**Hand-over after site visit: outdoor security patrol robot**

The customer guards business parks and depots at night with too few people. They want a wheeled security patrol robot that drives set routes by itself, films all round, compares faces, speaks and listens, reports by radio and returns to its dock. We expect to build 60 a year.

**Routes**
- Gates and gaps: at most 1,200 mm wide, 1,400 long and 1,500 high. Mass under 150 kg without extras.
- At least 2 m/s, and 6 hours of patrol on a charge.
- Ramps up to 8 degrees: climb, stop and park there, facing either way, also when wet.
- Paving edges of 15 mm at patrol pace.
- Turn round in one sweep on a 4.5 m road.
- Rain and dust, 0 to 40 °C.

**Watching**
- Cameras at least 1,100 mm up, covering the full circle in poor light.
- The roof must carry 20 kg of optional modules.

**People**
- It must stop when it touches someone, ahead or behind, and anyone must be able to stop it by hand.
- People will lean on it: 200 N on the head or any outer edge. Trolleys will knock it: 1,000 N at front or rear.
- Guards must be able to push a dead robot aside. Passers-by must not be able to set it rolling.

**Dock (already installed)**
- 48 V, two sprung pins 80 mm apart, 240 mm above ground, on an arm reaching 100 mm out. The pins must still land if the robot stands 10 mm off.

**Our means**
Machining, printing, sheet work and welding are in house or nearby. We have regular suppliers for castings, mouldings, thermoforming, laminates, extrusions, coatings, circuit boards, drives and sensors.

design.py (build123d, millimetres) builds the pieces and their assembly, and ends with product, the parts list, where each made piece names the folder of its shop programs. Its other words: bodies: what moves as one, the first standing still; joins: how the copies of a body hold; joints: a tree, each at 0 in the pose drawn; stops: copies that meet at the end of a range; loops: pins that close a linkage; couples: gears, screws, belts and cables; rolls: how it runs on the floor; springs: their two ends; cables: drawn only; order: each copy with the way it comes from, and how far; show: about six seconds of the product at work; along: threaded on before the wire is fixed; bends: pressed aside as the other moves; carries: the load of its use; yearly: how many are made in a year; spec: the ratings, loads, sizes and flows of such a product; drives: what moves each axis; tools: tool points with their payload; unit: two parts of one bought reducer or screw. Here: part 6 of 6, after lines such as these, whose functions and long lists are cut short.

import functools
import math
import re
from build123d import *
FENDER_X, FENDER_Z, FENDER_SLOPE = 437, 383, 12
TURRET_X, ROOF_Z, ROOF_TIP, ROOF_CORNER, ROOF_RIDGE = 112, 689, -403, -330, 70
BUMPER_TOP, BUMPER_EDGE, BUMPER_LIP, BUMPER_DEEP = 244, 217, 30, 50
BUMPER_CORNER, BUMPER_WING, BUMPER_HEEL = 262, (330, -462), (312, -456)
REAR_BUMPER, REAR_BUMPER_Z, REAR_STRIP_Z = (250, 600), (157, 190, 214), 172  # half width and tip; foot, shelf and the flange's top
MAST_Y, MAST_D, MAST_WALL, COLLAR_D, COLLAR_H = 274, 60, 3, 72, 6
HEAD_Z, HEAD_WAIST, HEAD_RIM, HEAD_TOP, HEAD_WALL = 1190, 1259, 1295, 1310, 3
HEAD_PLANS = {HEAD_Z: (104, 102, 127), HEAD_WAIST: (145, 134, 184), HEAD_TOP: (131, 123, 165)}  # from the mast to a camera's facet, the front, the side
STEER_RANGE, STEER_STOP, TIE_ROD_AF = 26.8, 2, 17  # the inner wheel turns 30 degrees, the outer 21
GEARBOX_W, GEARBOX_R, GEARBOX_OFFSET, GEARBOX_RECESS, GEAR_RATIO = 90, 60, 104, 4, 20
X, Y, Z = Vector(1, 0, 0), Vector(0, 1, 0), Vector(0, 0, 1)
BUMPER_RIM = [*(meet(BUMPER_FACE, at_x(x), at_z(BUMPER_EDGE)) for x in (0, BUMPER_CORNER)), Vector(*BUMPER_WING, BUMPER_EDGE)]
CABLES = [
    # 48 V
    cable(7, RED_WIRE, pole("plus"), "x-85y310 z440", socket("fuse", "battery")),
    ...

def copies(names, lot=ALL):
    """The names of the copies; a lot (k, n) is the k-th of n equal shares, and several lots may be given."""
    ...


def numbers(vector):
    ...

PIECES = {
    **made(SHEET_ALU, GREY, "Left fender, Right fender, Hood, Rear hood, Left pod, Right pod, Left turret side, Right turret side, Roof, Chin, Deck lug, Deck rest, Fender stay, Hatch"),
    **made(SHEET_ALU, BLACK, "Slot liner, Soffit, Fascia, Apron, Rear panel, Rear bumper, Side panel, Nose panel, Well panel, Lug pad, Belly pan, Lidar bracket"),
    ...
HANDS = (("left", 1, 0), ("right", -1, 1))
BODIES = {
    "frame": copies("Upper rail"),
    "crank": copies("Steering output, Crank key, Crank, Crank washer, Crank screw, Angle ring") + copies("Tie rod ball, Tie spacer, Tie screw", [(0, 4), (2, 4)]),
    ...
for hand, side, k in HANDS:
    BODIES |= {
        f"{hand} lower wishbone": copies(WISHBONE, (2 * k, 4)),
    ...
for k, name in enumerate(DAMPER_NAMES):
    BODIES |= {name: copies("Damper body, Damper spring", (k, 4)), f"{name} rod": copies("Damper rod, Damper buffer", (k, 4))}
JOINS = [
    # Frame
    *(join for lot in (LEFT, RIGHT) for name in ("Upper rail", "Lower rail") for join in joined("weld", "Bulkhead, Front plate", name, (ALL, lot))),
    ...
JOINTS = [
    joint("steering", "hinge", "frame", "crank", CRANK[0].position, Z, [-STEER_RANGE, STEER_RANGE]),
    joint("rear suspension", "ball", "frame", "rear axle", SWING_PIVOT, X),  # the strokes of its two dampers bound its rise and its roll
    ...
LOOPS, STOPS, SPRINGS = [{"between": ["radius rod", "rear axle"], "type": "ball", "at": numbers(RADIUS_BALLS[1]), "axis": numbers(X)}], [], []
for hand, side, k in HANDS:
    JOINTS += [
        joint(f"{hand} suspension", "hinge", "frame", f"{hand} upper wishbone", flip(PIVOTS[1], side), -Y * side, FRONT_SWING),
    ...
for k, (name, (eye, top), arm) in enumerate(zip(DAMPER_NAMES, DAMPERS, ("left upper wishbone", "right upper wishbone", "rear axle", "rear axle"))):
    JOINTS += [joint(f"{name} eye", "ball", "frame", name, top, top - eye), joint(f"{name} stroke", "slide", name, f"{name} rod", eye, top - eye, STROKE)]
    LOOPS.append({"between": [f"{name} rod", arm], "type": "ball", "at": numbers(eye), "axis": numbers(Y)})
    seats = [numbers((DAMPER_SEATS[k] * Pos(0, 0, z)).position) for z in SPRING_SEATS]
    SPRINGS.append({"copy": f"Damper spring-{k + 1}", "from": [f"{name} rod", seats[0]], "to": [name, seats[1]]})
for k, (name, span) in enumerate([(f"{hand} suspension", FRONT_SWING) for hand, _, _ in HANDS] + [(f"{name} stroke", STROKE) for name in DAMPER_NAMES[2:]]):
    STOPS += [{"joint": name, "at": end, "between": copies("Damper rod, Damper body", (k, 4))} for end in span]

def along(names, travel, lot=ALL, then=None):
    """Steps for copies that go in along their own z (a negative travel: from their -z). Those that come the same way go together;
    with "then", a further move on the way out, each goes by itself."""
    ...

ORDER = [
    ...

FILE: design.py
    *(step for k in range(4) for step in along("Rim, Tyre", 130, (k, 4))), *along("Wheel bolt", 20),
]

PAYLOAD, HAND, KNOCK = 20, 200, 1000  # kg on the roof; newtons
WHEELS = [f"{hand} {end} wheel" for end in ("front", "rear") for hand, _, _ in HANDS]

product = {
    "name": "Wheeled security patrol robot",
    "yearly": 60,
    "pieces": PIECES,
    "bodies": BODIES,
    "joins": JOINS,
    "joints": JOINTS,
    "loops": LOOPS,
    "stops": STOPS,
    "springs": SPRINGS,
    "bends": [list(two) for two in zip(copies("Damper buffer"), copies("Damper body"))],
    "couples": [{"follows": "motor", "drive": "left rear wheel", "ratio": GEAR_RATIO, "between": ["Gearbox input-1", "Gearbox output-1"], "unit": True},
                {"follows": "right rear wheel", "drive": "motor", "ratio": 1 / GEAR_RATIO, "between": ["Gearbox output-2", "Gearbox input-1"], "unit": True}],
    "rolls": {"along": [0, -1, 0], "wheels": [list(wheel) for wheel in zip(WHEELS, copies("Tyre"))]},
    "drives": [
        # 3.2 N m, and 7.8 at the driver's 60 A, times 20 at 87%. The one motor drives both rear wheels, and these are their sums
        {"joint": "left rear wheel", "by": copies("Motor stator, Motor rotor"), "rated": 55, "peak": 135, "speed": 900, "brake": True},
        {"joint": "steering", "by": copies("Steering servo, Steering output"), "rated": 29, "peak": 58, "speed": 60},
    ],
    "tools": [{"on": "Roof-1", "at": [0, 20, ROOF_Z], "payload_kg": PAYLOAD}],
    "carries": [{"on": ["Roof-1"], "newtons": 10 * PAYLOAD}],
    # 48 V: pack (30 Ah) > its socket > fuse 50 A > isolator > contactor > drive controller (30 A, 60 A peak). All wires behind the 50 A fuse alone are 7 across, 10 mm2. The rails float against the frame.
    # Branches, wires 4 across, 4 mm2: contactor > fuse 15 A > steering driver (6 A, 12 A peak); isolator > fuse 10 A > converters; their common return is 5 across, 6 mm2;
    # rear contacts > fuse 20 A > the pack's charge port, which is dead until it docks.
    # 24 V, 10 A (2 x 1.5 mm2): converter > chassis board > self-resetting fuses > computer (3 A), vision processor (3 A), safety relay with contactor coil and brake (2 A), fans and lamps (2 A), sonars (0.5 A).
    # 12 V, limited to 5 A (2 x 0.75 mm2): converter, looped from the first > radio and network switch, which feeds the lidar over its network cable.
    # Drive motor (three phase leads of 6 mm2, and a lead with its Hall wires) and its encoder: drive controller. Brake (1 A) and the switch of its hand release, which bars driving: chassis board.
    # Steering motor, its encoder and the angle ring: steering driver. The six sonars: RS-485 from the chassis board.
    # CAN: pack, drive controller, chassis board, steering driver, computer. Inertial unit, satellite disc, depth camera, dock camera, microphone and loudspeaker: computer.
    # The four head cameras are fed by the vision processor, through the head's plug and down the mast; the two aerials go to the radio. All leads of the shell end in its one plug.
    # Stop button and both switch strips open the safety relay, which stays open: the contactor drops both drives, and the brake loses its feed and closes against a clamp diode, in 0.05 s.
    # The reset button closes it again, but the computer keeps the brake closed and the drive off until a guard releases the robot by radio.
    # After a strip alone, that release also closes the relay, through the chassis board. While a strip is still pressed,
    # the relay holds the drive's inhibit input for that way, so that the robot can only move off. Lidar and sonars guard the whole width, and slow it to 0.15 m/s before anything is near.
    # From there it stops in 16: 4 to switch, 7.5 of delay and 4.2 of braking. The front strip leads the shell by 20, and by 16 at its ends; the rear one by 40 and more.
    # The looms are tied to the frame and the shell; only the ties at the rear axle's loops are drawn, and the cables end at their sockets without plugs
    "cables": CABLES,
    "order": ORDER,
    "show": [
        {"light": True, "move": {"roll": 700}, "seconds": 1.5},
        {"move": {"steering": STEER_RANGE}, "seconds": 0.7},
        {"move": {"steering": -STEER_RANGE}, "seconds": 1.1},
        {"move": {"steering": 0}, "seconds": 0.6},
        {"move": {"roll": 1100}, "seconds": 0.9},
        {"move": {"roll": 0}, "seconds": 1.7},
    ],
    "spec": {"grams": 120000, "volts": 48, "watts": 200, "run_hours": 6,
             "loads": [{"on": "Head housing-1", "newtons": HAND, "way": [1, 0, 0], "at": [-HEAD_PLANS[HEAD_WAIST][2], MAST_Y, HEAD_WAIST]},
                       {"on": "Left fender-1", "newtons": HAND, "way": [0, 0, -1], "at": [FENDER_X - 5, 0, FENDER_Z + 1]},
                       {"on": "Bumper-1", "newtons": HAND, "way": [0, 0, -1], "at": [*BUMPER_WING, BUMPER_EDGE - 5]},
                       {"on": "Bumper-1", "newtons": KNOCK, "way": [0, 1, 0], "at": numbers(BUMPER_RIM[0] - Z * 5)},
                       {"on": "Rear bumper-1", "newtons": KNOCK, "way": [0, -1, 0], "at": [0, REAR_BUMPER[1], REAR_STRIP_Z]}]},
}
